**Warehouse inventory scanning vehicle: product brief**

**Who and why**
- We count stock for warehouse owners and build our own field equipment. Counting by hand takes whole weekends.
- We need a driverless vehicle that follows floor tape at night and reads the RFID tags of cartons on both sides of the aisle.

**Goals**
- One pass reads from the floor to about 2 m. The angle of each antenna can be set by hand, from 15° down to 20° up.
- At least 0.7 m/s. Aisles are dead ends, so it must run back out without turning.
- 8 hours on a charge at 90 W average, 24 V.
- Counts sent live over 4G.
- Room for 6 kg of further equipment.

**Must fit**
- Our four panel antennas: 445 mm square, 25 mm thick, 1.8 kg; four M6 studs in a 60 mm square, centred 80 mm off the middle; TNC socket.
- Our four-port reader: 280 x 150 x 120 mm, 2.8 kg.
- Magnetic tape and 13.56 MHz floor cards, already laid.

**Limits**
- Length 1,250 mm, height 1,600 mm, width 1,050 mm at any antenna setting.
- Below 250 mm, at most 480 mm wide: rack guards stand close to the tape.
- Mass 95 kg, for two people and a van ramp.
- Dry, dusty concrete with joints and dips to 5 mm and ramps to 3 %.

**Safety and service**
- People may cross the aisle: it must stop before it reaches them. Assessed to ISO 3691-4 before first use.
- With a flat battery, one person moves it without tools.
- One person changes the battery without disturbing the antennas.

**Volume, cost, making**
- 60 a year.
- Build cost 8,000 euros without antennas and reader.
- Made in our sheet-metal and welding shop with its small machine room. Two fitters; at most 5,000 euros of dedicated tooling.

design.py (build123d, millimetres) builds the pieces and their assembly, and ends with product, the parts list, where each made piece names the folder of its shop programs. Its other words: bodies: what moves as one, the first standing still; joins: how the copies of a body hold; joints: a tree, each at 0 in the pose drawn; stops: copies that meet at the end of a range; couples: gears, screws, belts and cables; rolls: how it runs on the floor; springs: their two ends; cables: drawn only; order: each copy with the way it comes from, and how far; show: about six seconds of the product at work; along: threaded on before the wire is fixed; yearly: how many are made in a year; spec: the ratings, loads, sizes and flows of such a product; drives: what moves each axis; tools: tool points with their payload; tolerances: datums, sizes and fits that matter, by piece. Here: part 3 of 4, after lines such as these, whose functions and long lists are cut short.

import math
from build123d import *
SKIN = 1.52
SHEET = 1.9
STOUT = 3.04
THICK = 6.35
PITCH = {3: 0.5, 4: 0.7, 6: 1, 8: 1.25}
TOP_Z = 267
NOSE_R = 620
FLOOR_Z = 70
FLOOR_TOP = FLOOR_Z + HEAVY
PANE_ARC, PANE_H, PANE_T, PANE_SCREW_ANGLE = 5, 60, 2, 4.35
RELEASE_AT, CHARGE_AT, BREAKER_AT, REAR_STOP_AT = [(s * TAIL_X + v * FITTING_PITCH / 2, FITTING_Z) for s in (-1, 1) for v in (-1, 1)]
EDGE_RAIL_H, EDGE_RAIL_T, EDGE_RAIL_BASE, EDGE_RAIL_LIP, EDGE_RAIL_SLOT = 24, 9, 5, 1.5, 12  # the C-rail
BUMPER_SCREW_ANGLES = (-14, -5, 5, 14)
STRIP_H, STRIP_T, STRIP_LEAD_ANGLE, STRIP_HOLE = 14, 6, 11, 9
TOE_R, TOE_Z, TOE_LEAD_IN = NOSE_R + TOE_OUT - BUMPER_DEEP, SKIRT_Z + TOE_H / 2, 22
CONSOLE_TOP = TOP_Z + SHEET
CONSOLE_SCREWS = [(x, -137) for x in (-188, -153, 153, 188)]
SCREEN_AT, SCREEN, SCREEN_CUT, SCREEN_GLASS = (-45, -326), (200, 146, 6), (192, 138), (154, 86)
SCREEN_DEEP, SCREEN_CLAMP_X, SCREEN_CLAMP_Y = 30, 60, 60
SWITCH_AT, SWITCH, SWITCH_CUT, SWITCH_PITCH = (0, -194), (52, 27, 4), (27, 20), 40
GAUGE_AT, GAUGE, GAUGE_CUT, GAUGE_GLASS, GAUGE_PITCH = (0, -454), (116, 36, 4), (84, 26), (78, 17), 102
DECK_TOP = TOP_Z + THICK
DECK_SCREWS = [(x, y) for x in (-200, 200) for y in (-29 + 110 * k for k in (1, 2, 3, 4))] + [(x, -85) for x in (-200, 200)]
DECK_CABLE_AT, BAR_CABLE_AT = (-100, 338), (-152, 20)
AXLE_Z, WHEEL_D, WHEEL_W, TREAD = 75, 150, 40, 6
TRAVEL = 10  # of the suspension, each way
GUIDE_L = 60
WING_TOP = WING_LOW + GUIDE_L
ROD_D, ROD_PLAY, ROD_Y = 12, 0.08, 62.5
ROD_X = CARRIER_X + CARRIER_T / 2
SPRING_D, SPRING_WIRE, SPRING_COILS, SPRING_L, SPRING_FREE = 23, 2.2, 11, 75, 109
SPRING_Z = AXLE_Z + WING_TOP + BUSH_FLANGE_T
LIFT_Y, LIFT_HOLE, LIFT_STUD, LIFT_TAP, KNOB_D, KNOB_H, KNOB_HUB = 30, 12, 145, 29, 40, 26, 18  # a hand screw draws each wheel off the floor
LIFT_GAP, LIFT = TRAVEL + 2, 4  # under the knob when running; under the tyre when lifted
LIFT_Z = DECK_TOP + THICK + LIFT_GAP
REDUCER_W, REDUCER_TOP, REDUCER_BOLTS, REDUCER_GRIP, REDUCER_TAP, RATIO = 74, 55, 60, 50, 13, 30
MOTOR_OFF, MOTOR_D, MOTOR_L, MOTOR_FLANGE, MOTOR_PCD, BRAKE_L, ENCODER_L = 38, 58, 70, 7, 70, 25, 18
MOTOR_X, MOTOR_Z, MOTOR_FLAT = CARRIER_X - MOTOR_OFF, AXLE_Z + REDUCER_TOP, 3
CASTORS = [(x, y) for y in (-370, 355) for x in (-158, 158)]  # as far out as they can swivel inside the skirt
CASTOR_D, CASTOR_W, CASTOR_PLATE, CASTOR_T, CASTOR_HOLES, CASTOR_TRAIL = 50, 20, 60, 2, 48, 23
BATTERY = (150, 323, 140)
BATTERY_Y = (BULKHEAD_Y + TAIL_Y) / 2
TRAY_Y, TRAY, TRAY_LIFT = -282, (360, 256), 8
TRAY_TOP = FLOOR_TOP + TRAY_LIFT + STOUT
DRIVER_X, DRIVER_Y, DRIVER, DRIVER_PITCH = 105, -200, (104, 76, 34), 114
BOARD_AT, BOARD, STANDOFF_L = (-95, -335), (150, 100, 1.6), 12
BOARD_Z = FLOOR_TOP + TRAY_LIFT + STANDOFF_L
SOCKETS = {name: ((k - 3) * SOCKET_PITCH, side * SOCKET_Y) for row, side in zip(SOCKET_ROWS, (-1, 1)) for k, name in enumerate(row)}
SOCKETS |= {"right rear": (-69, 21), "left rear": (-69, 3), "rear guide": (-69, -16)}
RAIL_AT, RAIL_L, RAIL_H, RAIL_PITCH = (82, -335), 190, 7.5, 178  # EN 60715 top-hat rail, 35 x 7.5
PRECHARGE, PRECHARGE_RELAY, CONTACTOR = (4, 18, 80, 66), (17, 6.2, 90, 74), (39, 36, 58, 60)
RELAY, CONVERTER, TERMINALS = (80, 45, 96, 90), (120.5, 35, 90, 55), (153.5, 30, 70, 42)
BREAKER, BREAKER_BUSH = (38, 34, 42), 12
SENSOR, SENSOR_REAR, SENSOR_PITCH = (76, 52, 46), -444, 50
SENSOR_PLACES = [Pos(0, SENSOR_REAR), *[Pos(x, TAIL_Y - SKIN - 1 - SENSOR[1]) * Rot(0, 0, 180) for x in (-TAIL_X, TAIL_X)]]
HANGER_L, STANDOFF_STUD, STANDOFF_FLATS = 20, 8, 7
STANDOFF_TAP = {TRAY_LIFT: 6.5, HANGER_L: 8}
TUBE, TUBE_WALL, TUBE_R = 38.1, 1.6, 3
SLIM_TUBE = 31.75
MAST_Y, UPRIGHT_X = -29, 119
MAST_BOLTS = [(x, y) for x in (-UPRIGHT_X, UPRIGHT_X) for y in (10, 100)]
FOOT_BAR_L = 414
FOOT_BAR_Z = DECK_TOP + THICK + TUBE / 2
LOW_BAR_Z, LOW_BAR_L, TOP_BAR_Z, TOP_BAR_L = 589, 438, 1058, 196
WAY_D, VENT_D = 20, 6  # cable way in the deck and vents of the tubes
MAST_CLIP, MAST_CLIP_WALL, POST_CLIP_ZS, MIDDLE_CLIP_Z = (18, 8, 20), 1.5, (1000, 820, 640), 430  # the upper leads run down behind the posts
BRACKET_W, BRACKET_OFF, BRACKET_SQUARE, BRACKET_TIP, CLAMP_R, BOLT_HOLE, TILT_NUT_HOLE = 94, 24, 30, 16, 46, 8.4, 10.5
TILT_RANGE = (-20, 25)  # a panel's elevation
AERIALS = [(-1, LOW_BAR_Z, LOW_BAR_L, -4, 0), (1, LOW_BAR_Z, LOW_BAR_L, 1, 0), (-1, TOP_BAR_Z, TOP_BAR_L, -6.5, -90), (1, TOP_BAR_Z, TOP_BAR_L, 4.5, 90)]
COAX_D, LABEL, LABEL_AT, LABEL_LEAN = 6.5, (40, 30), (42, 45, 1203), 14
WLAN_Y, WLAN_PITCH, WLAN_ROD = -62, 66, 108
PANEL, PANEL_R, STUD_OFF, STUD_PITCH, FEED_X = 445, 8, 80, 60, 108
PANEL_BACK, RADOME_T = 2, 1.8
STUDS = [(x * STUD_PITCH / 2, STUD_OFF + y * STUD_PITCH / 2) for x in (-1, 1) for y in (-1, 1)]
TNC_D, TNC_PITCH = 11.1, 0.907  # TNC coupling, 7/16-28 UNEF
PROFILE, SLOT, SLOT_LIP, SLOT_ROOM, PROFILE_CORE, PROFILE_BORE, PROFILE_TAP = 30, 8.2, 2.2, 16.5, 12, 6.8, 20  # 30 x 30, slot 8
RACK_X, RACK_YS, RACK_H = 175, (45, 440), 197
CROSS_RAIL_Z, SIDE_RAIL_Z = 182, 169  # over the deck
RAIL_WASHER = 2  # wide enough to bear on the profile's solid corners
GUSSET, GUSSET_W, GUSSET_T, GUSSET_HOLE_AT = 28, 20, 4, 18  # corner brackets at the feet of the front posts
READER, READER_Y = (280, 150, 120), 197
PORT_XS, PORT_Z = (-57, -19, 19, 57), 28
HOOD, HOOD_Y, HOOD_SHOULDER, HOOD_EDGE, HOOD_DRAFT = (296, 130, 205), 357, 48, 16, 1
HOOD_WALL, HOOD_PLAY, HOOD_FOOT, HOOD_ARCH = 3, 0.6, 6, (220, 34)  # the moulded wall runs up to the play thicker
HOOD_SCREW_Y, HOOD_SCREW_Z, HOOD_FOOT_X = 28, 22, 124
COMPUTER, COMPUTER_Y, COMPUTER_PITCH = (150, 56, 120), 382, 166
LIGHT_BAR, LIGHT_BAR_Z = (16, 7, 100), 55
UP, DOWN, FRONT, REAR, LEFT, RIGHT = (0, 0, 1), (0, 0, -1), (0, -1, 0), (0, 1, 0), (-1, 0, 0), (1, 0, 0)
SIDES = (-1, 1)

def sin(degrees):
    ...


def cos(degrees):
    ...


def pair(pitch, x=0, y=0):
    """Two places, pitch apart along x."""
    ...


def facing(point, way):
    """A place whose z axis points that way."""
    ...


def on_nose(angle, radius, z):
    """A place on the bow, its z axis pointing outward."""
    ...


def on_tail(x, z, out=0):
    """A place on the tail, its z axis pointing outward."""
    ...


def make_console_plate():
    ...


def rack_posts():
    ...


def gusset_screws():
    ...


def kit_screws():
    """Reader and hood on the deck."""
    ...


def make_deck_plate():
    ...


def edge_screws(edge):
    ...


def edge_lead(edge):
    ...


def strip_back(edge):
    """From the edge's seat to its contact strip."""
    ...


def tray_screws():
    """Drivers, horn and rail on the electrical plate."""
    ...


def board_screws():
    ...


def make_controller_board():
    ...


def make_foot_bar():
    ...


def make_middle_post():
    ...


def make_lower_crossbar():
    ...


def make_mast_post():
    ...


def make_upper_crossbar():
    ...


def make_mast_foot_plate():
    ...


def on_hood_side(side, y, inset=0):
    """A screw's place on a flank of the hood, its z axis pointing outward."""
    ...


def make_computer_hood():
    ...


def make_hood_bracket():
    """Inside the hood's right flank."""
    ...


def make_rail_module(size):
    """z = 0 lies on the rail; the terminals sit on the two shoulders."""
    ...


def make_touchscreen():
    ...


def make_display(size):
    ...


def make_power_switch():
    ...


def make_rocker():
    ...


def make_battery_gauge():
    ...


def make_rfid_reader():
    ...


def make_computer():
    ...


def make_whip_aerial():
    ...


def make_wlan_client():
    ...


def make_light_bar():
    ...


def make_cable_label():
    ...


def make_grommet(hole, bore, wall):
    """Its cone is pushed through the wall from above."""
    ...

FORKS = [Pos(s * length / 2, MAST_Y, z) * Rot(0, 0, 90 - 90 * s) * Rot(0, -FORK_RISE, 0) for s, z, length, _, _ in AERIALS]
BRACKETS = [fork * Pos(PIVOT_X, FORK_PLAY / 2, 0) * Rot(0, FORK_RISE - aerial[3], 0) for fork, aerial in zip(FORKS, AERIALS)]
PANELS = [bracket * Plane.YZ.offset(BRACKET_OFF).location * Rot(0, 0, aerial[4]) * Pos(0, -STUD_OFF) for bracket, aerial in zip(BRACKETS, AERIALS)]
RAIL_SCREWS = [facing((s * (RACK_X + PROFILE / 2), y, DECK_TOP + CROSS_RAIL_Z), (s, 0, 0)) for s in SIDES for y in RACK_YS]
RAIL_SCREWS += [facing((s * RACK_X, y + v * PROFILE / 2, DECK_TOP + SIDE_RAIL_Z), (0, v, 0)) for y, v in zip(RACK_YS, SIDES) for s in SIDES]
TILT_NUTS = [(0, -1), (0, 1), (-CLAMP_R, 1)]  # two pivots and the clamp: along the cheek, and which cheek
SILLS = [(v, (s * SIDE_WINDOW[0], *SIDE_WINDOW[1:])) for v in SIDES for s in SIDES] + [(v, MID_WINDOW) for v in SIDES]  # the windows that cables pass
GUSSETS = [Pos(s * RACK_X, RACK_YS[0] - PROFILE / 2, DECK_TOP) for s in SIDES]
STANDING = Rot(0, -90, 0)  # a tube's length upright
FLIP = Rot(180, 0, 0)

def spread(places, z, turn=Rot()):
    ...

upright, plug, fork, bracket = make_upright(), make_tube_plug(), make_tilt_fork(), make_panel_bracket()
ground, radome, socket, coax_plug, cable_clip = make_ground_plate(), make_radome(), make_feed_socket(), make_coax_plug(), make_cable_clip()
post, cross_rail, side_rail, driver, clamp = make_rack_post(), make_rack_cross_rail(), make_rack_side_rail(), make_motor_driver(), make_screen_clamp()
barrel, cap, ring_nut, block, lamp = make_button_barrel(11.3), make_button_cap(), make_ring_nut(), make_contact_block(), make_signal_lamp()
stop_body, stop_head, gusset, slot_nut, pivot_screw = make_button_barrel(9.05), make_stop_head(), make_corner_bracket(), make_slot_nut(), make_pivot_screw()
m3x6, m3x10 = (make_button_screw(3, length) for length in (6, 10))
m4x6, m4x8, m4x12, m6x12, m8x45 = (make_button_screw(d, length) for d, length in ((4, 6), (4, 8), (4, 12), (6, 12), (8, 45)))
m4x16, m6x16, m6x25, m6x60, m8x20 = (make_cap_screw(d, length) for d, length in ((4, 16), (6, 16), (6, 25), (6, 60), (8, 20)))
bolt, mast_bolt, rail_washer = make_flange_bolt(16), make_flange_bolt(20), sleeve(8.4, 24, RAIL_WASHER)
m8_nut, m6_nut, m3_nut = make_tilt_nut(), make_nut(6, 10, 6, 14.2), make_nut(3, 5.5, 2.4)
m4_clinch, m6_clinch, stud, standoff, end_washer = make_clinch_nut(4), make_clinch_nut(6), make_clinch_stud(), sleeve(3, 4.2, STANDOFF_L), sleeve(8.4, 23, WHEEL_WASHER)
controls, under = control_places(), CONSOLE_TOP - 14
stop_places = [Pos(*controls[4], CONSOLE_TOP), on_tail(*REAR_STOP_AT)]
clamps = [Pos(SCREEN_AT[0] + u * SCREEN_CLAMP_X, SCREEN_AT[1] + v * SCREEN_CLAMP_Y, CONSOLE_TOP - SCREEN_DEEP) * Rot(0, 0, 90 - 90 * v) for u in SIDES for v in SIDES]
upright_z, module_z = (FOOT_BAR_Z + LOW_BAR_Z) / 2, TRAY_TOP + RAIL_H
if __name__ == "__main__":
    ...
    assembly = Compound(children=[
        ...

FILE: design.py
        *[place * m4x8 for place in spread(tray_screws()[:-2], TRAY_TOP + 2) + spread(tray_screws()[-2:], TRAY_TOP + 1)],  # Device screw
        Pos(PRECHARGE[0], RAIL_AT[1], module_z) * make_rail_module(PRECHARGE),  # Precharge resistor-1
        Pos(PRECHARGE_RELAY[0], RAIL_AT[1], module_z) * make_rail_module(PRECHARGE_RELAY),  # Precharge relay-1
        Pos(CONTACTOR[0], RAIL_AT[1], module_z) * make_rail_module(CONTACTOR),  # Contactor-1
        Pos(RELAY[0], RAIL_AT[1], module_z) * make_rail_module(RELAY),  # Safety relay-1
        Pos(CONVERTER[0], RAIL_AT[1], module_z) * make_rail_module(CONVERTER),  # DC converter-1
        Pos(TERMINALS[0], RAIL_AT[1], module_z) * make_rail_module(TERMINALS),  # Terminal block-1
        *[place * standoff for place in spread(board_screws(), FLOOR_TOP + TRAY_LIFT)],  # Board standoff
        Pos(*BOARD_AT, BOARD_Z) * make_controller_board(),  # Controller board-1
        *[place * m3x6 for place in spread(board_screws(), BOARD_Z + BOARD[2])],  # Board screw
        Pos(Z=TOP_Z) * make_console_plate(),  # Console plate-1
        *[place * m4x6 for place in spread(CONSOLE_SCREWS, CONSOLE_TOP)],  # Console screw
        Pos(*SCREEN_AT, CONSOLE_TOP) * make_touchscreen(),  # Touchscreen-1
        Pos(*SCREEN_AT, CONSOLE_TOP + SCREEN[2] - 2) * make_display(SCREEN_GLASS),  # Touchscreen glass-1
        *[place * clamp for place in clamps],  # Screen clamp
        *[place * Pos(Z=-2) * FLIP * m4x8 for place in clamps],  # Clamp screw
        Pos(*controls[0], CONSOLE_TOP) * lamp,  # Yellow lamp-1
        Pos(*controls[1], CONSOLE_TOP) * lamp,  # Red lamp-1
        Pos(*controls[2], CONSOLE_TOP) * barrel,  # Reset button body-1
        Pos(*controls[2], CONSOLE_TOP) * cap,  # Reset button cap-1
        Pos(*controls[2], under) * FLIP * block,  # Reset button contacts-1
        Pos(*controls[3], CONSOLE_TOP) * barrel,  # Start button body-1
        Pos(*controls[3], CONSOLE_TOP) * cap,  # Start button cap-1
        Pos(*controls[3], under) * FLIP * block,  # Start button contacts-1
        *[place * stop_body for place in stop_places],  # Emergency stop body
        *[place * stop_head for place in stop_places],  # Emergency stop head
        *[place * Pos(Z=-14) * FLIP * block for place in stop_places],  # Emergency stop contacts
        *[place * ring_nut for place in spread(controls, TOP_Z, FLIP) + [on_tail(*at, -SKIN) * FLIP for at in (REAR_STOP_AT, RELEASE_AT)]],  # Ring nut
        Pos(*SWITCH_AT, CONSOLE_TOP) * make_power_switch(),  # Power switch-1
        Pos(*SWITCH_AT, CONSOLE_TOP + SWITCH[2]) * make_rocker(),  # Power switch rocker-1
        *[place * m3x10 for place in spread(pair(SWITCH_PITCH, *SWITCH_AT), CONSOLE_TOP + SWITCH[2])],  # Switch screw
        *[place * m3_nut for place in spread(pair(SWITCH_PITCH, *SWITCH_AT), TOP_Z, FLIP)],  # Switch nut
        Pos(*GAUGE_AT, CONSOLE_TOP) * make_battery_gauge(),  # Battery gauge-1
        Pos(*GAUGE_AT, CONSOLE_TOP + GAUGE[2] - 2) * make_display(GAUGE_GLASS),  # Battery gauge glass-1
        *[place * m3x10 for place in spread(pair(GAUGE_PITCH, *GAUGE_AT), CONSOLE_TOP + GAUGE[2])],  # Gauge screw
        Pos(Z=TOP_Z) * make_deck_plate(),  # Deck plate-1
        *[place * m8_nut for place in spread(MAST_BOLTS, TOP_Z, FLIP)],  # Mast nut
        *[place * m4x12 for place in spread(DECK_SCREWS, DECK_TOP)],  # Deck screw
        Pos(*DECK_CABLE_AT, TOP_Z) * make_grommet(WAY_D, 16, THICK),  # Deck grommet-1
        Pos(*BAR_CABLE_AT, TOP_Z) * make_grommet(12, 8, THICK),  # Light grommet-1
        *[place * post for place in spread(rack_posts(), DECK_TOP)],  # Rack post
        *[Pos(PROFILE / 2 - RACK_X, y, DECK_TOP + CROSS_RAIL_Z) * Plane.YZ.location * cross_rail for y in RACK_YS],  # Rack cross rail
        *[Pos(s * RACK_X, RACK_YS[1] - PROFILE / 2, DECK_TOP + SIDE_RAIL_Z) * Plane.XZ.location * side_rail for s in SIDES],  # Rack side rail
        *[place * rail_washer for place in RAIL_SCREWS],  # Rail washer
        *[place * Pos(Z=RAIL_WASHER) * m8x45 for place in RAIL_SCREWS],  # Rail screw
        *[place * m8x20 for place in spread(rack_posts(), TOP_Z, FLIP)],  # Post screw
        *[place * gusset for place in GUSSETS],  # Corner bracket
        *[place * Pos(0, SLOT_LIP, GUSSET_HOLE_AT) * Plane.XZ.location * slot_nut for place in GUSSETS],  # Slot nut
        *[place * facing((0, -GUSSET_T, GUSSET_HOLE_AT), FRONT) * m6x12 for place in GUSSETS],  # Slot screw
        *[place * m6_clinch for place in spread(gusset_screws(), TOP_Z, FLIP)],  # Corner nut
        *[place * m6x16 for place in spread(gusset_screws(), DECK_TOP + GUSSET_T)],  # Corner screw
        Pos(-RACK_X, RACK_YS[0] - PROFILE / 2, DECK_TOP + LIGHT_BAR_Z) * make_light_bar(),  # Light bar-1
        Pos(0, READER_Y, DECK_TOP) * make_rfid_reader(),  # RFID reader-1
        *[facing((x, READER_Y - READER[1] / 2 - 4, DECK_TOP + PORT_Z), FRONT) * coax_plug for x in PORT_XS],  # Reader plug
        Pos(0, COMPUTER_Y, DECK_TOP) * make_computer(),  # Computer-1
        Pos(0, HOOD_Y, DECK_TOP) * make_computer_hood(),  # Computer hood-1
        *[place * m4x8 for place in spread(kit_screws()[:4] + kit_screws()[8:], DECK_TOP + 2)],  # Equipment screw
        *[Pos(0, HOOD_Y, DECK_TOP) * Rot(0, 0, 90 - 90 * s) * make_hood_bracket() for s in SIDES],  # Hood bracket
        *[place * m4x8 for place in spread(kit_screws()[4:8], DECK_TOP + SHEET)],  # Hood bracket screw
        *[Pos(0, HOOD_Y, DECK_TOP) * on_hood_side(s, v * HOOD_SCREW_Y, HOOD_WALL + HOOD_PLAY + SHEET) * FLIP * m4_clinch for s in SIDES for v in SIDES],  # Hood nut
        *[Pos(0, HOOD_Y, DECK_TOP) * on_hood_side(s, v * HOOD_SCREW_Y) * m4x8 for s in SIDES for v in SIDES],  # Hood screw
        Pos(0, WLAN_Y, DECK_TOP) * make_wlan_client(),  # WLAN client-1
        Pos(Z=DECK_TOP) * make_mast_foot_plate(),  # Mast foot plate-1
        Pos(0, MAST_Y, FOOT_BAR_Z) * make_foot_bar(),  # Foot bar-1
        *[Pos(s * UPRIGHT_X, MAST_Y, upright_z) * STANDING * upright for s in SIDES],  # Upright
        Pos(0, MAST_Y, upright_z) * STANDING * make_middle_post(),  # Middle post-1
        Pos(0, MAST_Y, LOW_BAR_Z) * make_lower_crossbar(),  # Lower crossbar-1
        Pos(0, MAST_Y, (LOW_BAR_Z + TOP_BAR_Z) / 2) * STANDING * make_mast_post(),  # Mast post-1
        Pos(0, MAST_Y, TOP_BAR_Z) * make_upper_crossbar(),  # Upper crossbar-1
        *[place * fork for place in FORKS],  # Tilt fork
        *[Pos(s * FOOT_BAR_L / 2, MAST_Y, FOOT_BAR_Z) * Rot(0, 90 * s, 0) * plug for s in SIDES],  # Tube plug
        *[Pos(0, MAST_Y + size / 2, z) * cable_clip for size, zs in ((TUBE, POST_CLIP_ZS), (SLIM_TUBE, [MIDDLE_CLIP_Z])) for z in zs],  # Cable clip
        *[place * mast_bolt for place in spread(MAST_BOLTS, DECK_TOP + THICK)],  # Mast bolt
        Pos(0, MAST_Y, TOP_BAR_Z + TUBE / 2) * make_whip_aerial(),  # Whip aerial-1
        Pos(LABEL_AT) * Rot(0, -LABEL_LEAN, 0) * make_cable_label(),  # Cable label-1
        *[place * bracket for place in BRACKETS],  # Panel bracket
        *[place * facing((x, BRACKET_W / 2 + STOUT, 0), REAR) * bolt for place in BRACKETS for x, _ in TILT_NUTS[1:]],  # Tilt bolt
        *[place * facing((0, -BRACKET_W / 2, 0), FRONT) * pivot_screw for place in BRACKETS],  # Pivot screw
        *[place * facing((x, v * (BRACKET_W / 2 - STOUT), 0), (0, -v, 0)) * m8_nut for place in BRACKETS for x, v in TILT_NUTS],  # Tilt nut
        *[panel * ground for panel in PANELS],  # Ground plate
        *[panel * place * stud for panel in PANELS for place in spread(STUDS, PANEL_BACK, FLIP)],  # Panel stud
        *[panel * place * m6_nut for panel in PANELS for place in spread(STUDS, -STOUT, FLIP)],  # Panel nut
        *[panel * Pos(FEED_X, 0) * socket for panel in PANELS],  # Feed socket
        *[panel * Pos(FEED_X, 0, -6) * FLIP * coax_plug for panel in PANELS],  # Panel plug
        *[panel * Pos(Z=PANEL_BACK) * radome for panel in PANELS],  # Radome
    ])


def copies(name, count, first=1):
    return [f"{name}-{k}" for k in range(first, first + count)]


def share(name, each, index):
    """The copies that belong to one of several like sub-assemblies."""
    return copies(name, each, index * each + 1)


def point(place, *at):
    return [round(v, 3) for v in (place * Pos(*at)).position]


def heading(place, way):
    return [round(v, 5) for v in (place * Pos(way)).position - place.position]


def made(name, material, finish, **more):
    return {name: {"folder": name.lower().replace(" ", "_"), "material": material, "finish": finish, **more}}


def bought(sold_as, *parts):
    """Each part: name, material, finish, grams and perhaps its threads."""
    return {name: {"bought": sold_as, "material": material, "finish": finish, "grams": grams, **({"threads": threads} if threads else {})} for name, material, finish, grams, *threads in parts}


def standard(sold_as, *names, **more):
    return {name: {"bought": sold_as, **more} for name in names}


def locked(sold_as, *names, **more):
    return standard(f"{sold_as} with thread lock", *names, **more)


def patched(sold_as, *names, **more):
    return standard(f"{sold_as} with nylon patch", *names, **more)


def thread(male, d, start, end, pitch=None):
    return {"male": male, "d": d, "pitch": pitch or PITCH[d], "from": list(start), "to": list(end)}


def put(names, way=None, travel=None):
    return {"put": [names] if isinstance(names, str) else list(names), **({"from": list(way), "travel": travel} if way else {})}


def from_inside(name, angle):
    """Lowered into the front bay, then brought square against the bow."""
    return {"put": [name], "path": [heading(on_nose(angle, NOSE_R, 0), (0, 0, -90)), [0, 0, 200]]}


def under_nose(name, angle):
    """Raised behind the toe plate, then brought square against it."""
    return {"put": [name], "path": [heading(on_nose(angle, TOE_R, 0), (0, 0, -30)), [0, 0, -40]]}


def under_tail(names):
    """Raised inside the skirt, then brought square against the tail."""
    return {"put": names, "path": [[0, -30, 0], [0, 0, -40]]}


def behind_tail(names):
    """Lowered into the rear bay, then brought square against the tail."""
    return {"put": names, "path": [[0, -50, 0], [0, 0, 200]]}


def group(name, steps, way, travel):
    return [{"group": name, "steps": steps}, put("@" + name, way, travel)]


WHITE, BLACK, GREY, ZINC, STEEL, DC01, S235 = "#f1f1f3 paint", "black plastic", "grey plastic", "zinc steel", "bright steel", "steel DC01", "mild steel S235"
M22 = thread(True, 22, (0, 0, -1), (0, 0, -14), 1.5)
M22_NUT = thread(False, 22, (0, 0, 0), (0, 0, 5), 1.5)
HANDS = ("left", "right")
TILTS = ("lower left", "lower right", "upper left", "upper right")

pieces = {
    **made("Floor plate", S235, WHITE), **made("Bulkhead", DC01, WHITE), **made("Side skin", DC01, WHITE), **made("Nose skin", DC01, WHITE), **made("Tail skin", DC01, WHITE), **made("Toe plate", DC01, WHITE),
    **made("Top frame", S235, WHITE), **made("Console plate", DC01, WHITE), **made("Deck plate", "aluminium 5052-H32", WHITE), **made("Battery door", DC01, WHITE), **made("Wheel cover", DC01, WHITE),
    **made("Battery strap", S235, ZINC), **made("Battery guide", "aluminium 5052-H32", "aluminium"),
    **made("Battery pad", "foam", "black foam"), **made("Sensor bracket", DC01, ZINC), **made("Sensor window", "acrylic", "#08080e plastic"),
    **made("Electrical plate", "aluminium 5052-H32", "aluminium"), **made("Controller board", "FR4", "green"),
    **made("Wheel carrier", "aluminium 6061-T6", "aluminium"), **made("Wheel shaft", "steel C45", "blackened steel"), **made("Wheel guard", "PETG", BLACK),
    **made("Guide rod", "steel C45", "blackened steel"), **made("Spring bridge", S235, ZINC), **made("Stop sleeve", "acetal (POM)", "white plastic"),
    **made("Suspension spring", "spring steel", "blackened steel"), **made("Rebound buffer", "rubber NBR", "black rubber"),
    **made("Mast foot plate", S235, WHITE), **made("Foot bar", S235, WHITE), **made("Upright", S235, WHITE), **made("Middle post", S235, WHITE), **made("Lower crossbar", S235, WHITE),
    **made("Mast post", S235, WHITE), **made("Upper crossbar", S235, WHITE), **made("Tilt fork", S235, WHITE), **made("Panel bracket", "aluminium 5052-H32", WHITE),
    **made("Rack post", "aluminium 6063-T6", "aluminium"), **made("Rack cross rail", "aluminium 6063-T6", "aluminium"), **made("Rack side rail", "aluminium 6063-T6", "aluminium"),
    **made("Computer hood", "HDPE", "#ecebe8 plastic"), **made("Hood bracket", DC01, ZINC),
    **bought("AGV drive wheel 150 x 40, cast polyurethane on a grooved, blasted and primed aluminium core, bore 20 H7 with keyway, 200 kg",
             ("Wheel hub", "aluminium", "aluminium", 780), ("Tyre", "polyurethane", "#d9711e plastic", 145)),
    **bought("UHF RFID panel antenna 445 x 445, 12 dBi, circular, 902 to 928 MHz, axial ratio under 3 dB, TNC socket, four M6 studs",
             ("Ground plate", "aluminium", "#dfe4ee paint", 1300), ("Radome", "ABS", "#eef1f8 plastic", 430), ("Panel stud", "steel", ZINC, 3.5, thread(True, 6, (0, 0, PANEL_BACK + 1), (0, 0, 16))),
             ("Feed socket", "brass", "nickel", 16, thread(True, TNC_D, (0, 0, -2.5), (0, 0, -14), TNC_PITCH))),
    **bought("safety edge 24 V, 8k2, hollow EPDM 48 x 48 on a C-rail rolled to R620, trips in 5 mm, overtravel 23 mm",
             ("Bumper", "rubber EPDM", "#15161c rubber", 440), ("Bumper contact strip", "TPE", "yellow plastic", 36),
             ("Bumper rail", "aluminium", "aluminium", 150, *[thread(False, 4, point(at, 0, 0, 0), point(at, 0, 0, EDGE_RAIL_BASE)) for at in edge_screws("front")])),
    **bought("safety edge 24 V, 8k2, hollow EPDM 30 x 48 on a C-rail rolled to R582, trips in 5 mm, overtravel 23 mm",
             ("Toe edge", "rubber EPDM", "#15161c rubber", 245), ("Toe edge contact strip", "TPE", "yellow plastic", 36),
             ("Toe edge rail", "aluminium", "aluminium", 148, *[thread(False, 4, point(at, 0, 0, 0), point(at, 0, 0, EDGE_RAIL_BASE)) for at in edge_screws("toe")])),

    **bought("safety edge 24 V, 8k2, hollow EPDM 38 x 76 on a straight C-rail, 388 long, trips in 5 mm, overtravel 23 mm",
             ("Rear bumper", "rubber EPDM", "#15161c rubber", 640), ("Rear bumper contact strip", "TPE", "yellow plastic", 32),
             ("Rear bumper rail", "aluminium", "aluminium", 145, *[thread(False, 4, point(at, 0, 0, 0), point(at, 0, 0, EDGE_RAIL_BASE)) for at in edge_screws("rear")])),
    **bought("star knob 40 with an M8 x 145 stud, steel collar and nylon patch",
             ("Lift knob", "PA6", GREY, 18), ("Lift screw", "steel", ZINC, 62, thread(True, 8, (0, 0, 40 - LIFT_STUD), (0, 0, -LIFT_STUD)))),
    **bought("brushless servo motor 24 V 100 W, 0.32 N m at 3000 rpm, 60 mm frame, with spring brake 0.5 N m and 2500-line encoder",
             ("Motor stator", "steel", "black paint", 720), ("Motor rotor", "steel", STEEL, 230), ("Brake body", "steel", ZINC, 180), ("Brake disc", "steel", "blackened steel", 15), ("Encoder", "PC", BLACK, 45)),
    **bought("right-angle hollow-shaft reducer 30:1, hypoid, 20 N m, bore 15",
             ("Reducer case", "aluminium A380", "#9aa0a8 paint", 1150, *[thread(False, 4, (x * MOTOR_PCD * cos(45) / 2 - MOTOR_OFF, y * MOTOR_PCD * sin(45) / 2, REDUCER_TOP),
                                                                                (x * MOTOR_PCD * cos(45) / 2 - MOTOR_OFF, y * MOTOR_PCD * sin(45) / 2, REDUCER_TOP - 12)) for x in SIDES for y in SIDES]),
             ("Reducer output", "steel", STEEL, 320), ("Reducer pinion", "steel", STEEL, 40)),
    **bought("low swivel castor for vehicles, 50 mm rubber wheel, 70 high, 40 kg", ("Castor plate", ZINC, ZINC, 86), ("Castor fork", ZINC, ZINC, 93), ("Castor wheel", "rubber", "grey", 33)),
    **bought("oiled bronze bush with collar, bore 12, seat 18, 20 long", ("Guide bush", "sintered bronze", "bronze", 23)),
    **bought("parallel key DIN6885 A 5 x 5 x 25, steel C45", ("Reducer key", "steel C45", STEEL, 4.7)),
    **bought("parallel key DIN6885 A 6 x 6 x 20, steel C45", ("Wheel key", "steel C45", STEEL, 5.3)),
    **bought("hardened clamping washer 8.4 x 23 x 4, DIN 6340", ("Wheel washer", "steel C45", "blackened steel", 11)),
    **bought("LiFePO4 battery pack 24 V 40 Ah with protection board, thermistor and 30 A fuse", ("Battery", "steel", "#2a2c30 paint", 8500)),
    **bought("charging socket 22 mm, 2 poles, 24 V 15 A, with sprung cap and a pilot contact that the plug opens", ("Charge socket", "brass", "nickel", 35, M22), ("Charge socket nut", "brass", "nickel", 8, M22_NUT)),
    **bought("brushless servo driver 24 V, 10 A, 20 A peak, CANopen, with two-channel safe torque off, a volt-free brake contact, and ready and direction outputs", ("Motor driver", "aluminium", "#30343c paint", 280)),
    **bought("DC circuit breaker and isolator 24 V 25 A, 2 poles, toggle, for a panel",
             ("Circuit breaker", "PA6", BLACK, 85, thread(True, BREAKER_BUSH, (0, 0, 0), (0, 0, 10), 0.75)), ("Circuit breaker lever", "PA6", "red plastic", 1)),
    **bought("bush nut M12 x 0.75, 16 across flats, 3 thick", ("Circuit breaker nut", "brass", "nickel", 3, thread(False, BREAKER_BUSH, (0, 0, 0), (0, 0, 3), 0.75))),
    **bought("precharge resistor 22 ohm 30 W, DIN rail", ("Precharge resistor", "PA6", "white plastic", 90)),
    **bought("interface relay 24 V, one contact of 6 A, coil with freewheel diode, 6.2 wide, DIN rail", ("Precharge relay", "PA6", "green plastic", 35)),
    **bought("DC contactor 25 A with mirror contact, coil 24 V with suppressor, DIN rail", ("Contactor", "PA6", GREY, 240)),
    **bought("programmable safety relay 24 V with extension unit, 20 inputs (4 for 8k2 edges), 8 outputs of 2 A with timers, 45 wide, DIN rail", ("Safety relay", "PA6", "yellow plastic", 320)),
    **bought("DC converter 18 to 36 V in, 24 V 5 A out, with remote input, DIN rail", ("DC converter", "PC", "#4a5a78 plastic", 220)),
    **bought("distribution terminal block 24 V 32 A, with fused branches and two decoupling diodes, DIN rail", ("Terminal block", "PA6", "#3a6fc0 plastic", 110)),
    **bought("top-hat rail EN 60715, 35 x 7.5 x 190", ("DIN rail", "steel", ZINC, 65)),
    **bought("piezo horn 24 V 0.5 W", ("Horn", "ABS", BLACK, 15)),
    **bought("infrared obstacle sensor 24 V 3 W, two zones to 3 m, each side set to 50 degrees at most, stop zone on a fail-safe contact", ("Obstacle sensor", "PC", BLACK, 200, *[thread(False, 4, (x, 0, 0), (x, 0, 9)) for x, _ in pair(SENSOR_PITCH)])),
    **bought("magnetic guide sensor 24 V 1 W, 16 points, CAN", ("Guide sensor", "aluminium", "black paint", 220)),
    **bought("floor card reader 13.56 MHz, 24 V 2 W, RS-485", ("Floor card reader", "ABS", BLACK, 200)),
    **bought("touchscreen 7 inch, 24 V 8 W, RS-485",
             ("Touchscreen", "ABS", "#35323c plastic", 520, *[thread(False, 4, (u * SCREEN_CLAMP_X, v * SCREEN_CLAMP_Y, -SCREEN_DEEP), (u * SCREEN_CLAMP_X, v * SCREEN_CLAMP_Y, 9 - SCREEN_DEEP)) for u in SIDES for v in SIDES]),
             ("Touchscreen glass", "glass", "#aebdcb paint", 50)),
    **bought("panel clamp for touchscreens", ("Screen clamp", "steel", ZINC, 9)),
    **bought("signal lamp 22 mm, LED, 24 V 1 W, yellow, 46 mm lens", ("Yellow lamp", "PC", "#f8ee50 plastic", 30, M22)),
    **bought("signal lamp 22 mm, LED, 24 V 1 W, red, 46 mm lens", ("Red lamp", "PC", "#6e0c20 plastic", 30, M22)),
    **bought("industrial push button 22 mm, momentary, flush, 1 NO, red", ("Reset button body", "PA6", "chrome", 12, M22), ("Reset button cap", "PC", "#e0688c plastic", 2.5), ("Reset button contacts", "PA6", GREY, 30)),
    **bought("industrial push button 22 mm, momentary, flush, 1 NO, green", ("Start button body", "PA6", "chrome", 12, M22), ("Start button cap", "PC", "#1f7a5c plastic", 2.5), ("Start button contacts", "PA6", GREY, 30)),
    **bought("industrial push button 22 mm, momentary, flush, 1 NO + 1 NC, blue", ("Brake release body", "PA6", "chrome", 12, M22), ("Brake release cap", "PC", "#2a58b0 plastic", 2.5), ("Brake release contacts", "PA6", GREY, 30)),
    **bought("emergency stop, mushroom 40 on a 22 mm barrel, turn to release, two NC contacts 24 V 3 A", ("Emergency stop body", "PA6", "chrome", 14, M22), ("Emergency stop head", "PA6", "#cc2448 plastic", 14), ("Emergency stop contacts", "PA6", GREY, 28)),
    **bought("fixing ring M22 x 1.5", ("Ring nut", "PA6", GREY, 3, M22_NUT)),
    **bought("flanged rocker switch 24 V 10 A", ("Power switch", "PA6", BLACK, 16), ("Power switch rocker", "PA6", "#55585c plastic", 2)),
    **bought("battery gauge 24 V 0.2 W, LED bar", ("Battery gauge", "zinc", "#ddd6c0 paint", 70), ("Battery gauge glass", "PC", "#4c4420 plastic", 3)),
    **bought("LED light bar 24 V 2 W, red, self-adhesive", ("Light bar", "PC", "#f0506a plastic", 14)),
    **bought("UHF RFID reader, four TNC ports, 33 dBm, 24 V 25 W",
             ("RFID reader", "aluminium", "#101012 paint", 2800, *[thread(True, TNC_D, (x, -READER[1] / 2, PORT_Z), (x, -READER[1] / 2 - 12, PORT_Z), TNC_PITCH) for x in PORT_XS])),
    **bought("fanless computer with 4G modem, 24 V 15 W", ("Computer", "aluminium", "#50555c paint", 1100)),
    **bought("USB WLAN client 5 V 2 W with two rod aerials", ("WLAN client", "ABS", BLACK, 45)),
    **bought("4G whip aerial with magnet base", ("Whip aerial", "ABS", BLACK, 160)),
    **bought("TNC crimp plug 50 ohm", *[(name, "brass", "nickel", 16, thread(False, TNC_D, (0, 0, 0), (0, 0, 8), TNC_PITCH)) for name in ("Panel plug", "Reader plug")]),
    **bought("ribbed tube plug for 38.1 x 38.1 x 1.6", ("Tube plug", "LDPE", "white plastic", 7)),
    **{name: {"bought": f"cable grommet, hole {hole}, groove {wall}", "material": "rubber", "finish": "black rubber", "grams": hole / 10}
       for name, hole, wall in (("Floor grommet", 12, 4.8), ("Light grommet", 12, 6.4), ("Deck grommet", WAY_D, 6.4), ("Bumper grommet", STRIP_HOLE, 1.6))},
    **bought("clip-on edge trim for sheet of 1.5, 88 long", ("Edge trim", "PVC", BLACK, 3)),
    **bought("clip-on edge trim for sheet of 1.5, 58 long", ("Short edge trim", "PVC", BLACK, 2)),
    **bought("open cable clip 18 x 8, self-adhesive", ("Cable clip", "PA6", "white plastic", 2)),
    **bought("cast corner bracket 28 x 28 x 20 for slotted profile", ("Corner bracket", "aluminium A380", "#8c9096 paint", 14)),
    **bought("slot nut M6 for slot 8", ("Slot nut", "steel", ZINC, 8, thread(False, 6, (0, 0, 1.5), (0, 0, -5)))),
    **bought("shaft circlip DIN 471 12 x 1, groove 11.5 x 1.1", ("Rod circlip", "spring steel", "blackened spring steel", 0.5)),
    **bought("shoulder screw M8 x 10, shoulder 13 x 6, flat head 18, zinc plated", ("Pivot screw", "steel", ZINC, 19, thread(True, 8, (0, 0, 0), (0, 0, -10)))),
    **bought("wide washer 8.4 x 24 x 2, zinc plated, DIN 9021", ("Rail washer", "steel", ZINC, 6.2)),
    **bought("flag tag for cables, self-adhesive", ("Cable label", "PVC", "white plastic", 1)),
    **bought("hardened clamping washer 6.4 x 17 x 3, DIN 6340", ("Rod washer", "steel C45", "blackened steel", 4.6)),
    **{name: {"bought": f"male-female hexagon standoff M4 x {length} + {STANDOFF_STUD}, 7 across flats, brass", "material": "brass", "finish": "nickel", "grams": grams,
              "threads": [thread(True, 4, (0, 0, -1.05), (0, 0, -STANDOFF_STUD)), thread(False, 4, (0, 0, length), (0, 0, length - STANDOFF_TAP[length]))]}
       for name, length, grams in (("Plate standoff", TRAY_LIFT, 3.01), ("Hanger standoff", HANGER_L, 7.21))},
    **bought("hex flange bolt M8 x 16, class 8.8, zinc plated, locking teeth, DIN 6921", ("Tilt bolt", "steel", ZINC, 15.5, thread(True, 8, (0, 0, -2.5), (0, 0, -16)))),
    **bought("hex flange bolt M8 x 20, class 8.8, zinc plated, locking teeth, DIN 6921", ("Mast bolt", "steel", ZINC, 17, thread(True, 8, (0, 0, -2.5), (0, 0, -20)))),
    **bought("self-clinching lock nut M8 with knurled collar, for a 10.5 hole", *[(name, "steel", ZINC, 4, thread(False, 8, (0, 0, -2.2), (0, 0, 5.5))) for name in ("Tilt nut", "Mast nut")]),
    **bought("serrated flange nut M6, class 8, zinc plated, DIN 6923", ("Panel nut", "steel", ZINC, 3.8, thread(False, 6, (0, 0, 0), (0, 0, 6)))),
    **standard("deep groove ball bearing 6204-2RS C3, 20 x 47 x 14", "Bearing inner ring", "Bearing outer ring", material="steel", finish=STEEL), **standard("STANDOFF M3x12", "Board standoff"),
    **standard("CLINCH M4", "Door nut", "Cover nut", "Device nut", "Hood nut"), **standard("CLINCH M6", "Castor nut", "Corner nut"), **standard("ISO4032 M3", "Window nut", "Switch nut"),
    # Screws beside ABS, PC or acrylic are locked by a nylon patch, the others by thread lock.
    **patched("ISO7380 M3x6", "Window screw", "Board screw"), **patched("ISO7380 M4x12", "Door screw"),
    **patched("ISO7380 M3x10", "Switch screw", finish="blackened steel"), **patched("ISO7380 M3x10", "Gauge screw"),
    **patched("ISO7380 M4x8", "Device screw", "Sensor screw", "Clamp screw", "Guard screw"), **patched("ISO4762 M4x16", "Hanger screw", material="stainless steel 304"),
    **locked("ISO7380 M4x6", "Console screw", "Bumper screw", "Bracket screw"), **locked("ISO7380 M4x6", "Cover screw", finish=WHITE),
    **locked("ISO7380 M4x8", "Equipment screw", "Bridge screw", "Hood bracket screw", "Hood screw", "Plate screw"), **locked("ISO7380 M4x12", "Deck screw", finish=WHITE),
    **locked("ISO7380 M6x12", "Castor screw", "Slot screw"), **locked("ISO7380 M8x45", "Rail screw"), **locked("ISO4762 M4x16", "Motor screw", "Strap screw"),
    **locked("ISO4762 M6x16", "Corner screw"), **locked("ISO4762 M6x25", "Rod screw"), **locked("ISO4762 M6x60", "Reducer screw"), **locked("ISO4762 M8x20", "Wheel screw", "Post screw"),
}

bodies, joints, stops, couples, springs, drives = {"chassis": ["Floor plate-1"]}, [], [], [], [], []

# Hull and mast are MIG welded; the skins' butt seams are TIG welded and ground flush.
joins = [[a, b, "weld"] for a, b in [
    *[(name, plate) for name in ("Bulkhead-1", "Bulkhead-2", "Side skin-1", "Side skin-2", "Nose skin-1", "Tail skin-1") for plate in ("Floor plate-1", "Top frame-1")],
    *[(side, other) for side in copies("Side skin", 2) for other in ("Nose skin-1", "Tail skin-1", "Bulkhead-1", "Bulkhead-2")],
    ("Toe plate-1", "Floor plate-1"), ("Foot bar-1", "Mast foot plate-1"),
    *[(tube, bar) for tube in ("Upright-1", "Upright-2", "Middle post-1") for bar in ("Foot bar-1", "Lower crossbar-1")],
    ("Mast post-1", "Lower crossbar-1"), ("Mast post-1", "Upper crossbar-1"),
    *zip(copies("Tilt fork", 4), ["Lower crossbar-1"] * 2 + ["Upper crossbar-1"] * 2)]]
# Pads, cable clips, light bar and WLAN client are self-adhesive; the gauge's window is bonded by its maker.
joins += [[a, b, "glue"] for a, b in [("Battery pad-1", "Bulkhead-2"), ("Battery pad-2", "Battery door-1"), *zip(copies("Cable clip", 4), ["Mast post-1"] * 3 + ["Middle post-1"]),
                                      ("WLAN client-1", "Deck plate-1"), ("Light bar-1", "Rack post-1"), ("Battery gauge glass-1", "Battery gauge-1")]]
# Clinch parts hold by a knurl and undercut, the plugs by ribs; both are drawn plain, at the size of their holes
joins += [[a, b, "press"] for names, b in [(copies("Door nut", 4), "Tail skin-1"), (copies("Castor nut", 16), "Floor plate-1"), (copies("Mast nut", 4) + copies("Corner nut", 2), "Deck plate-1"),
                                            *[(share("Cover nut", 4, i), f"Side skin-{i + 1}") for i in (0, 1)], *[(share("Hood nut", 2, i), f"Hood bracket-{i + 1}") for i in (0, 1)],
                                            (copies("Device nut", 8), "Electrical plate-1"), (copies("Board standoff", 6), "Electrical plate-1"), (copies("Tube plug", 2), "Foot bar-1")] for a in names]
TRIMS = copies("Edge trim", 4) + copies("Short edge trim", 2)
MODULES = ["Precharge resistor-1", "Precharge relay-1", "Contactor-1", "Safety relay-1", "DC converter-1", "Terminal block-1"]
joins += [[module, "DIN rail-1", "snap"] for module in MODULES] + [["Whip aerial-1", "Upper crossbar-1", "magnet"]]
joins += [[name, f"Bulkhead-{1 + (v > 0)}", "clamp"] for name, (v, _) in zip(TRIMS, SILLS)]

drive_steps, wheel_steps = [], []
for i, (hand, s) in enumerate(zip(HANDS, SIDES)):
    n, out, back = i + 1, (s, 0, 0), (-s, 0, 0)
    bushes, inners, outers, rods = share("Guide bush", 4, i), share("Bearing inner ring", 2, i), share("Bearing outer ring", 2, i), share("Guide rod", 2, i)
    gearbox = [f"Reducer {part}-{n}" for part in ("case", "output", "pinion")]
    motor = [f"{part}-{n}" for part in ("Motor stator", "Brake body", "Encoder", "Motor rotor", "Brake disc")]
    bodies[f"{hand} carrier"] = [f"Wheel carrier-{n}", *bushes, *outers, gearbox[0], *motor[:3], *share("Reducer screw", 4, i), *share("Motor screw", 4, i), f"Wheel guard-{n}", *share("Guard screw", 2, i)]
    bodies[f"{hand} wheel"] = [*[f"{part}-{n}" for part in ("Wheel shaft", "Reducer key", "Wheel key", "Wheel hub", "Tyre", "Wheel washer", "Wheel screw")], gearbox[1], *inners]
    bodies[f"{hand} rotor"] = [*motor[3:], gearbox[2]]
    bodies[f"{hand} lift screw"] = [f"Lift screw-{n}", f"Lift knob-{n}"]
    joints += [{"name": f"{hand} suspension", "type": "slide", "on": "chassis", "moves": f"{hand} carrier", "at": [s * ROD_X, ROD_Y, SPRING_Z - GUIDE_L / 2], "axis": UP, "range": [-TRAVEL, TRAVEL]},
               {"name": f"{hand} wheel", "type": "hinge", "on": f"{hand} carrier", "moves": f"{hand} wheel", "at": [s * ROD_X, 0, AXLE_Z], "axis": RIGHT},
               {"name": f"{hand} rotor", "type": "hinge", "on": f"{hand} carrier", "moves": f"{hand} rotor", "at": [s * MOTOR_X, 0, MOTOR_Z], "axis": UP}]
    stops += [{"joint": f"{hand} suspension", "at": TRAVEL, "between": [bushes[1], f"Stop sleeve-{2 * i + 1}"]}, {"joint": f"{hand} suspension", "at": -TRAVEL, "between": [bushes[0], f"Rebound buffer-{2 * i + 1}"]}]
    # A dead vehicle: 13 turns of each knob, at 0.5 N m, draw the braked wheels off the floor, and it rolls on its castors with about 39 N.
    turns, turns_off = (LIFT_GAP + LIFT) / PITCH[8], math.ceil((AXLE_Z + WING_TOP + LIFT_STUD - LIFT_Z) / PITCH[8])
    joints += [{"name": f"{hand} wheel lift", "type": "screw", "on": f"{hand} carrier", "moves": f"{hand} lift screw", "at": [s * ROD_X, LIFT_Y, AXLE_Z + WING_TOP], "axis": UP, "pitch": PITCH[8],
                "range": [-360 * turns, 360 * turns_off], "after": {f"{hand} suspension": LIFT}, "comes_out": True}]
    stops += [{"joint": f"{hand} wheel lift", "at": -360 * turns, "between": [f"Lift screw-{n}", "Mast foot plate-1"]}]
    couples += [{"follows": f"{hand} rotor", "drive": f"{hand} wheel", "ratio": -s * RATIO, "between": [gearbox[2], gearbox[1]], "unit": True}]
    springs += [{"copy": name, "from": [f"{hand} carrier", [s * ROD_X, v * ROD_Y, SPRING_Z]], "to": ["chassis", [s * ROD_X, v * ROD_Y, SPRING_Z + SPRING_L]]} for name, v in zip(share("Suspension spring", 2, i), SIDES)]
    drives += [{"joint": f"{hand} wheel", "by": [motor[0], motor[3]], "rated": 8, "peak": 16, "speed": 600, "brake": True}]
    joins += [[name, f"Wheel carrier-{n}", "press"] for name in bushes + outers] + [[name, f"Wheel shaft-{n}", "press"] for name in inners]
    clips, buffers = share("Rod circlip", 2, i), share("Rebound buffer", 2, i)
    joins += [[clip, rod, "snap"] for clip, rod in zip(clips, rods)] + [[name, rod, "press"] for name, rod in zip(buffers, rods)]
    # Each rod's screw, at 9 kN, presses its collar on bare steel with 33 MPa; the seat opens at 29 N m, and the wheel asks 8 of it.
    # The carrier is warmed to take the bearings. On the bench a long M8 screw in the lift hole draws the bridge down on the springs until the circlips are on;
    # collars and circlips then hold the preload, and the unit goes into the hull with its feet 0.5 mm short of the floor. It is drawn at mid travel
    drive_steps += group(f"{hand} drive", [
        put(f"Wheel carrier-{n}"), put(bushes[::2], DOWN, 30), put(bushes[1::2], UP, 30),
        *group(f"{hand} spindle", [put(f"Wheel shaft-{n}"), put([inners[0], outers[0]], back, 80), put([inners[1], outers[1]], out, 50)], back, 80),
        put([f"Reducer key-{n}", f"Wheel key-{n}"], UP, 12), put(gearbox, back, 70), put(share("Reducer screw", 4, i), back, 90),
        put(motor, UP, 30), put(share("Motor screw", 4, i), UP, 120),
        *[step for rod, name in zip(rods, buffers) for step in group(rod.lower(), [put(rod), put(name, UP, 180)], DOWN, 180)],
        put(share("Suspension spring", 2, i), UP, 100), put(share("Stop sleeve", 2, i), UP, 90), put(f"Spring bridge-{n}", UP, 185), put(clips, UP, 15)], UP, 280)
    wheel_steps += [put(f"Wheel guard-{n}", out, 75), put(share("Guard screw", 2, i), out, 75), put([f"Wheel hub-{n}", f"Tyre-{n}"], out, 75), put(f"Wheel washer-{n}", out, 45), put(f"Wheel screw-{n}", out, 65),
                    put(f"Wheel cover-{n}", out, 15), put(share("Cover screw", 4, i), out, 15)]

for i, (x, y) in enumerate(CASTORS):
    n = i + 1
    bodies[f"castor fork {n}"], bodies[f"castor wheel {n}"] = [f"Castor fork-{n}"], [f"Castor wheel-{n}"]
    joints += [{"name": f"castor swivel {n}", "type": "hinge", "on": "chassis", "moves": f"castor fork {n}", "at": [x, y, FLOOR_Z - 10], "axis": UP},
               {"name": f"castor wheel {n}", "type": "hinge", "on": f"castor fork {n}", "moves": f"castor wheel {n}", "at": [x, y + CASTOR_TRAIL, CASTOR_D / 2], "axis": RIGHT}]

panel_steps = []
for i, (name, panel, hinge, aerial) in enumerate(zip(TILTS, PANELS, BRACKETS, AERIALS)):
    n, out, back, across, against = i + 1, heading(panel, UP), heading(panel, DOWN), heading(hinge, REAR), heading(hinge, FRONT)
    bolts, nuts = [f"Pivot screw-{n}", *share("Tilt bolt", 2, i)], share("Tilt nut", 3, i)
    steps = [put([f"Ground plate-{n}", f"Radome-{n}", f"Feed socket-{n}", *share("Panel stud", 4, i)]),
             *group(f"{name} bracket", [put(f"Panel bracket-{n}"), put(nuts[0], across, 20), put(nuts[1:], against, 20)], back, 25), put(share("Panel nut", 4, i), back, 90)]
    panel_steps += [*group(f"{name} panel", steps, out, 90), put(bolts[0], against, 25), put(bolts[1:], across, 25), put(f"Panel plug-{n}", back, 15)]
    bodies[f"{name} panel"] = [copy for step in steps for copy in step.get("put", []) if copy[0] != "@"] + bolts + nuts + [f"Panel bracket-{n}", f"Panel plug-{n}"]
    # Two bolts clamp the bracket to one cheek. The pivot screw seats on the bracket and runs free in the other, so that the fork is never sprung.
    ends = [end - aerial[3] for end in TILT_RANGE]
    joints += [{"name": f"{name} tilt", "type": "hinge", "on": "chassis", "moves": f"{name} panel", "at": point(hinge, 0, 0, 0), "axis": against, "range": ends, "holds_by": [f"Tilt fork-{n}", f"Panel bracket-{n}"]}]
    stops += [{"joint": f"{name} tilt", "at": end, "between": [bolts[2], f"Tilt fork-{n}"]} for end in ends]
    joins += [[nut, f"Panel bracket-{n}", "press"] for nut in nuts] + [[name, f"Ground plate-{n}", "press"] for name in share("Panel stud", 4, i)]

# Hull and mast are powder coated, with threads and the rods' seats on both faces of the floor masked, once they are welded and before anything but their clinch nuts goes on.
# The cables go in before console and deck
order = [
    put("Floor plate-1"), put(copies("Castor nut", 16), UP, 10), put("Toe plate-1", DOWN, 20), put(copies("Bulkhead", 2), UP, 20), put("Top frame-1", UP, 20),
    *group("left side", [put("Side skin-1"), put(share("Cover nut", 4, 0), RIGHT, 10)], LEFT, 20), *group("right side", [put("Side skin-2"), put(share("Cover nut", 4, 1), LEFT, 10)], RIGHT, 20),
    put("Nose skin-1", FRONT, 140), *group("tail", [put("Tail skin-1"), put(copies("Door nut", 4), FRONT, 10)], REAR, 70),
    put(copies("Floor grommet", 5), UP, 15), from_inside("Bumper grommet-1", STRIP_LEAD_ANGLE), under_tail(["Bumper grommet-2"]), under_nose("Bumper grommet-3", STRIP_LEAD_ANGLE),
    put(["Toe edge-1", "Toe edge rail-1", "Toe edge contact strip-1"], FRONT, 90), *[under_nose(name, a) for name, a in zip(copies("Bumper screw", 4, 9), BUMPER_SCREW_ANGLES)],
    put(["Rear bumper-1", "Rear bumper rail-1", "Rear bumper contact strip-1"], REAR, 30), under_tail(copies("Bumper screw", 4, 5)),
    *[{"put": [name], "path": [[0, 0, 12], [0, 40 * v, 0], [0, 0, 150]]} for name, (v, _) in zip(TRIMS, SILLS)],
    *[put([f"Castor {part}-{n}" for part in ("plate", "fork", "wheel")], DOWN, 50) for n in range(1, 5)], put(copies("Castor screw", 16), DOWN, 70),
    put(copies("Hanger standoff", 6), DOWN, 45), put([*copies("Guide sensor", 2), "Floor card reader-1"], DOWN, 25), put(copies("Hanger screw", 6), DOWN, 50),
    put(["Bumper-1", "Bumper rail-1", "Bumper contact strip-1"], FRONT, 50),
    *[from_inside(name, a) for name, a in zip(copies("Bumper screw", 4), BUMPER_SCREW_ANGLES)], from_inside("Sensor window-1", 0),
    *[put(name, heading(on_nose(s * PANE_SCREW_ANGLE, NOSE_R, 0), UP), 12) for name, s in zip(copies("Window screw", 2), SIDES)],
    *[from_inside(name, s * PANE_SCREW_ANGLE) for name, s in zip(copies("Window nut", 2), SIDES)],
    *[step for i, place in enumerate(SENSOR_PLACES) for step in (
        {"group": f"obstacle sensor {i + 1}", "steps": [put(f"Sensor bracket-{i + 1}"), put(f"Obstacle sensor-{i + 1}", heading(place, FRONT), 15), put(share("Sensor screw", 2, i), heading(place, REAR), 30)]},
        {"put": [f"@obstacle sensor {i + 1}"], "path": [[0, 0, 10], heading(place, (0, 80, 0)), [0, 0, 220]]})], put(copies("Bracket screw", 6), UP, 200),
    *drive_steps, put(copies("Rod washer", 4), DOWN, 45), put(copies("Rod screw", 4), DOWN, 50), put(copies("Bridge screw", 8), UP, 200), *wheel_steps,
    put(copies("Plate standoff", 5), UP, 200),
    *group("electrics", [put("Electrical plate-1"), put(copies("Board standoff", 6) + copies("Device nut", 8), DOWN, 15), put([*copies("Motor driver", 2), "Horn-1", "DIN rail-1"], UP, 20), put(copies("Device screw", 8), UP, 50),
                         put(MODULES, UP, 20), put("Controller board-1", UP, 20), put(copies("Board screw", 6), UP, 20)], UP, 200), put(copies("Plate screw", 5), UP, 200),
    put("Battery pad-1", REAR, 20), {"put": copies("Battery guide", 2), "path": [[0, 0, 10], [0, -22, 0], [0, 0, 200]]}, put(copies("Battery strap", 2), UP, 200), put(copies("Strap screw", 4), UP, 200),
    put("Charge socket-1", REAR, 30), behind_tail(["Charge socket nut-1"]), put(["Brake release body-1", "Brake release cap-1"], REAR, 25), behind_tail(["Ring nut-7"]), behind_tail(["Brake release contacts-1"]),
    behind_tail(["Circuit breaker-1", "Circuit breaker lever-1"]), put("Circuit breaker nut-1", REAR, 30),
    put(["Emergency stop body-2", "Emergency stop head-2"], REAR, 25), behind_tail(["Ring nut-6"]), behind_tail(["Emergency stop contacts-2"]), put("Battery-1", REAR, 380),
    *group("door", [put("Battery door-1"), put("Battery pad-2", FRONT, 10)], REAR, 30), put(copies("Door screw", 4), REAR, 15),
    *group("console", [put("Console plate-1"), put(["Touchscreen-1", "Touchscreen glass-1"], UP, 40), put(copies("Screen clamp", 4), DOWN, 35), put(copies("Clamp screw", 4), DOWN, 15),
                       put(["Yellow lamp-1", "Red lamp-1"], UP, 45), put(["Reset button body-1", "Reset button cap-1"], UP, 25), put(["Start button body-1", "Start button cap-1"], UP, 25),
                       put(["Emergency stop body-1", "Emergency stop head-1"], UP, 25), put(copies("Ring nut", 5), DOWN, 45),
                       put(["Reset button contacts-1", "Start button contacts-1", "Emergency stop contacts-1"], DOWN, 25),
                       put(["Power switch-1", "Power switch rocker-1"], UP, 30), put(copies("Switch screw", 2), UP, 15), put(copies("Switch nut", 2), DOWN, 30)], UP, 60),
    put(["Battery gauge-1", "Battery gauge glass-1"], UP, 30), put(copies("Console screw", 4) + copies("Gauge screw", 2), UP, 20),
    *group("deck", [put("Deck plate-1"), put(copies("Mast nut", 4) + copies("Corner nut", 2), DOWN, 15), put(["Deck grommet-1", "Light grommet-1"], UP, 15), put(copies("Rack post", 4), UP, 20), put(copies("Post screw", 4), DOWN, 30),
                    put(copies("Slot nut", 2), UP, 200), put(copies("Corner bracket", 2), FRONT, 20), put(copies("Slot screw", 2), FRONT, 35), put(copies("Corner screw", 2), UP, 40),
                    put(["RFID reader-1", "Computer-1"], UP, 210), put(copies("Equipment screw", 6), UP, 210),
                    *group("left hood bracket", [put("Hood bracket-1"), put(share("Hood nut", 2, 0), RIGHT, 35)], UP, 210),
                    *group("right hood bracket", [put("Hood bracket-2"), put(share("Hood nut", 2, 1), LEFT, 35)], UP, 210), put(copies("Hood bracket screw", 4), UP, 210),
                    put("Computer hood-1", UP, 210), put(copies("Hood screw", 2), LEFT, 15), put(copies("Hood screw", 2, 3), RIGHT, 15),
                    put(copies("Rack side rail", 2), UP, 50), *[put(share(name, 2, i), way, 55) for i, way in ((2, FRONT), (3, REAR)) for name in ("Rail washer", "Rail screw")],
                    put("Light bar-1", FRONT, 15), put(copies("Reader plug", 4), FRONT, 15)], UP, 30),
    put(copies("Deck screw", 10), UP, 20),
    {"group": "mast", "steps": [put("Mast foot plate-1"), put("Foot bar-1", UP, 20), put(["Upright-1", "Upright-2", "Middle post-1"], UP, 20), put("Lower crossbar-1", UP, 20), put("Mast post-1", UP, 20),
                                put("Upper crossbar-1", UP, 20), *[put(name, heading(place, RIGHT), 20) for name, place in zip(copies("Tilt fork", 4), FORKS)],
                                put("Tube plug-1", LEFT, 20), put("Tube plug-2", RIGHT, 20), put(copies("Cable clip", 4), REAR, 15)]},
    {"put": ["@mast"], "path": [[0, 0, 8], [0, -92, 0], [0, 0, 220]]},
    put(copies("Mast bolt", 4), UP, 220), *[put([f"Lift screw-{n}", f"Lift knob-{n}"], UP, 360) for n in (1, 2)],
    put(copies("Rack cross rail", 2), UP, 50), *[put(share(name, 2, i), way, 55) for i, way in enumerate((LEFT, RIGHT)) for name in ("Rail washer", "Rail screw")],
    put(["WLAN client-1", "Whip aerial-1"], UP, 20), *panel_steps, put("Cable label-1", REAR, 20),
]


def cable(d, finish, *corners, free=False):
    """A cable through these corners, bent at 3.5 diameters or, if it hangs free, from the middle of one leg to that of the next.

    A corner lies on the chassis, unless a body's name stands before it.
    """
    owners = [c[0] if isinstance(c[0], str) else "chassis" for c in corners]
    spots = [Vector(*c[-3:]) for c in corners]
    ways = [(b - a).normalized() for a, b in zip(spots, spots[1:])]
    through = [(owners[0], spots[0], ways[0])]
    through += [(owners[k + 1], (spots[k] + spots[k + 1]) / 2, way) for k, way in enumerate(ways) if free]
    for k in range(1, 1 if free else len(spots) - 1):
        back = 3.5 * d * math.tan(math.radians(ways[k - 1].get_angle(ways[k])) / 2)
        through += [(owners[k], spots[k] - ways[k - 1] * back, ways[k - 1]), (owners[k], spots[k] + ways[k] * back, ways[k])]
    through.append((owners[-1], spots[-1], ways[-1]))
    return {"d": d, "finish": finish, "through": [[body, [round(v, 2) for v in spot], [round(v, 4) for v in way]] for body, spot, way in through]}


def jumper(d, finish, start, end, level, *via):
    """Upright from two terminals, and across at one level."""
    return cable(d, finish, start, *[(x, y, level) for x, y, *_ in (start, *via, end)], end)


def twin(start, end, level, *via):
    """Both cores of a lamp's or button's lead, one on each pin of its socket."""
    return [jumper(1.8, finish, *[(x + shift, y, z) for x, y, z in (start, end)], level + shift, *[(x + shift, y) for x, y in via]) for finish, shift in ((POWER, -1.25), (RETURN, 1.25))]


def socket_at(name):
    return BOARD_AT[0] + SOCKETS[name][0], BOARD_AT[1] + SOCKETS[name][1], BOARD_Z + BOARD[2]


def terminal(module, side, along=0, across=0):
    """On the front or rear shoulder of a module or, with side 0, on its top."""
    x, _, length, height = module
    return x + along, RAIL_AT[1] + side * (length / 2 - 7) + across, TRAY_TOP + RAIL_H + (0.7 if side else 1) * height


def from_tail(d, finish, start, lane, end, level, *via):
    """From the rear bay through both bulkheads in a lane (x, z) over a wheel guard, and down to its terminal."""
    x, z = lane
    return cable(d, finish, *start, (x, 220, z), (x, -190, z), *[(*spot[:2], level) for spot in (*via, end)], end)


def driver_at(hand, side, along):
    return hand * (DRIVER_X + along), DRIVER_Y + side * (DRIVER[1] / 2 - 8), TRAY_TOP + DRIVER[2] + 10


def under_console(x, y, depth):
    return x, y, CONSOLE_TOP - depth


def over(spot, z):
    return spot[0], spot[1], z


def edge_tail(edge):
    """Where the lead leaves an edge's contact strip."""
    return point(edge_lead(edge), 0, 0, strip_back(edge))


def panel_lead(i, *bow):
    """Straight out of the panel's plug, and on through the corners of the bow that tilts with it."""
    return [(f"{TILTS[i]} panel", *spot) for spot in (*[point(PANELS[i], FEED_X, 0, z) for z in (-34, -72)], *bow)]


def port(k):
    return [(PORT_XS[k], READER_Y - READER[1] / 2 - out, DECK_TOP + PORT_Z) for out in (62, 32)]


def down_the_mast(x):
    """In the clips behind the post and the middle post."""
    off = MAST_Y + MAST_CLIP_WALL + MAST_CLIP[1] / 2
    return [(x, off + size / 2, z) for size, z in ((TUBE, 1040), (TUBE, 980), (TUBE, 620), (TUBE, 540), (SLIM_TUBE, 480), (SLIM_TUBE, 380))]


POWER, RETURN, SIGNAL, SAFETY, COAX = "red rubber", "blue rubber", "grey rubber", "yellow rubber", "black rubber"
PLUG_Y, PLUG_Z = BATTERY_Y + BATTERY[1] / 2 - 45, FLOOR_TOP + BATTERY[2] + 9
COMPUTER_FRONT, READER_REAR = COMPUTER_Y - COMPUTER[1] / 2, READER_Y + READER[1] / 2
HATCH_X, HATCH_Y = DECK_CABLE_AT
MAIN_LEAD, CHARGE_LEAD, CORE, BRANCH_LEAD = 11, 9.5, 4.4, 6.5  # 2 x 4, 2 x 2.5, a single 4 and 2 x 1 mm2; signal and lamp leads have cores of 0.25
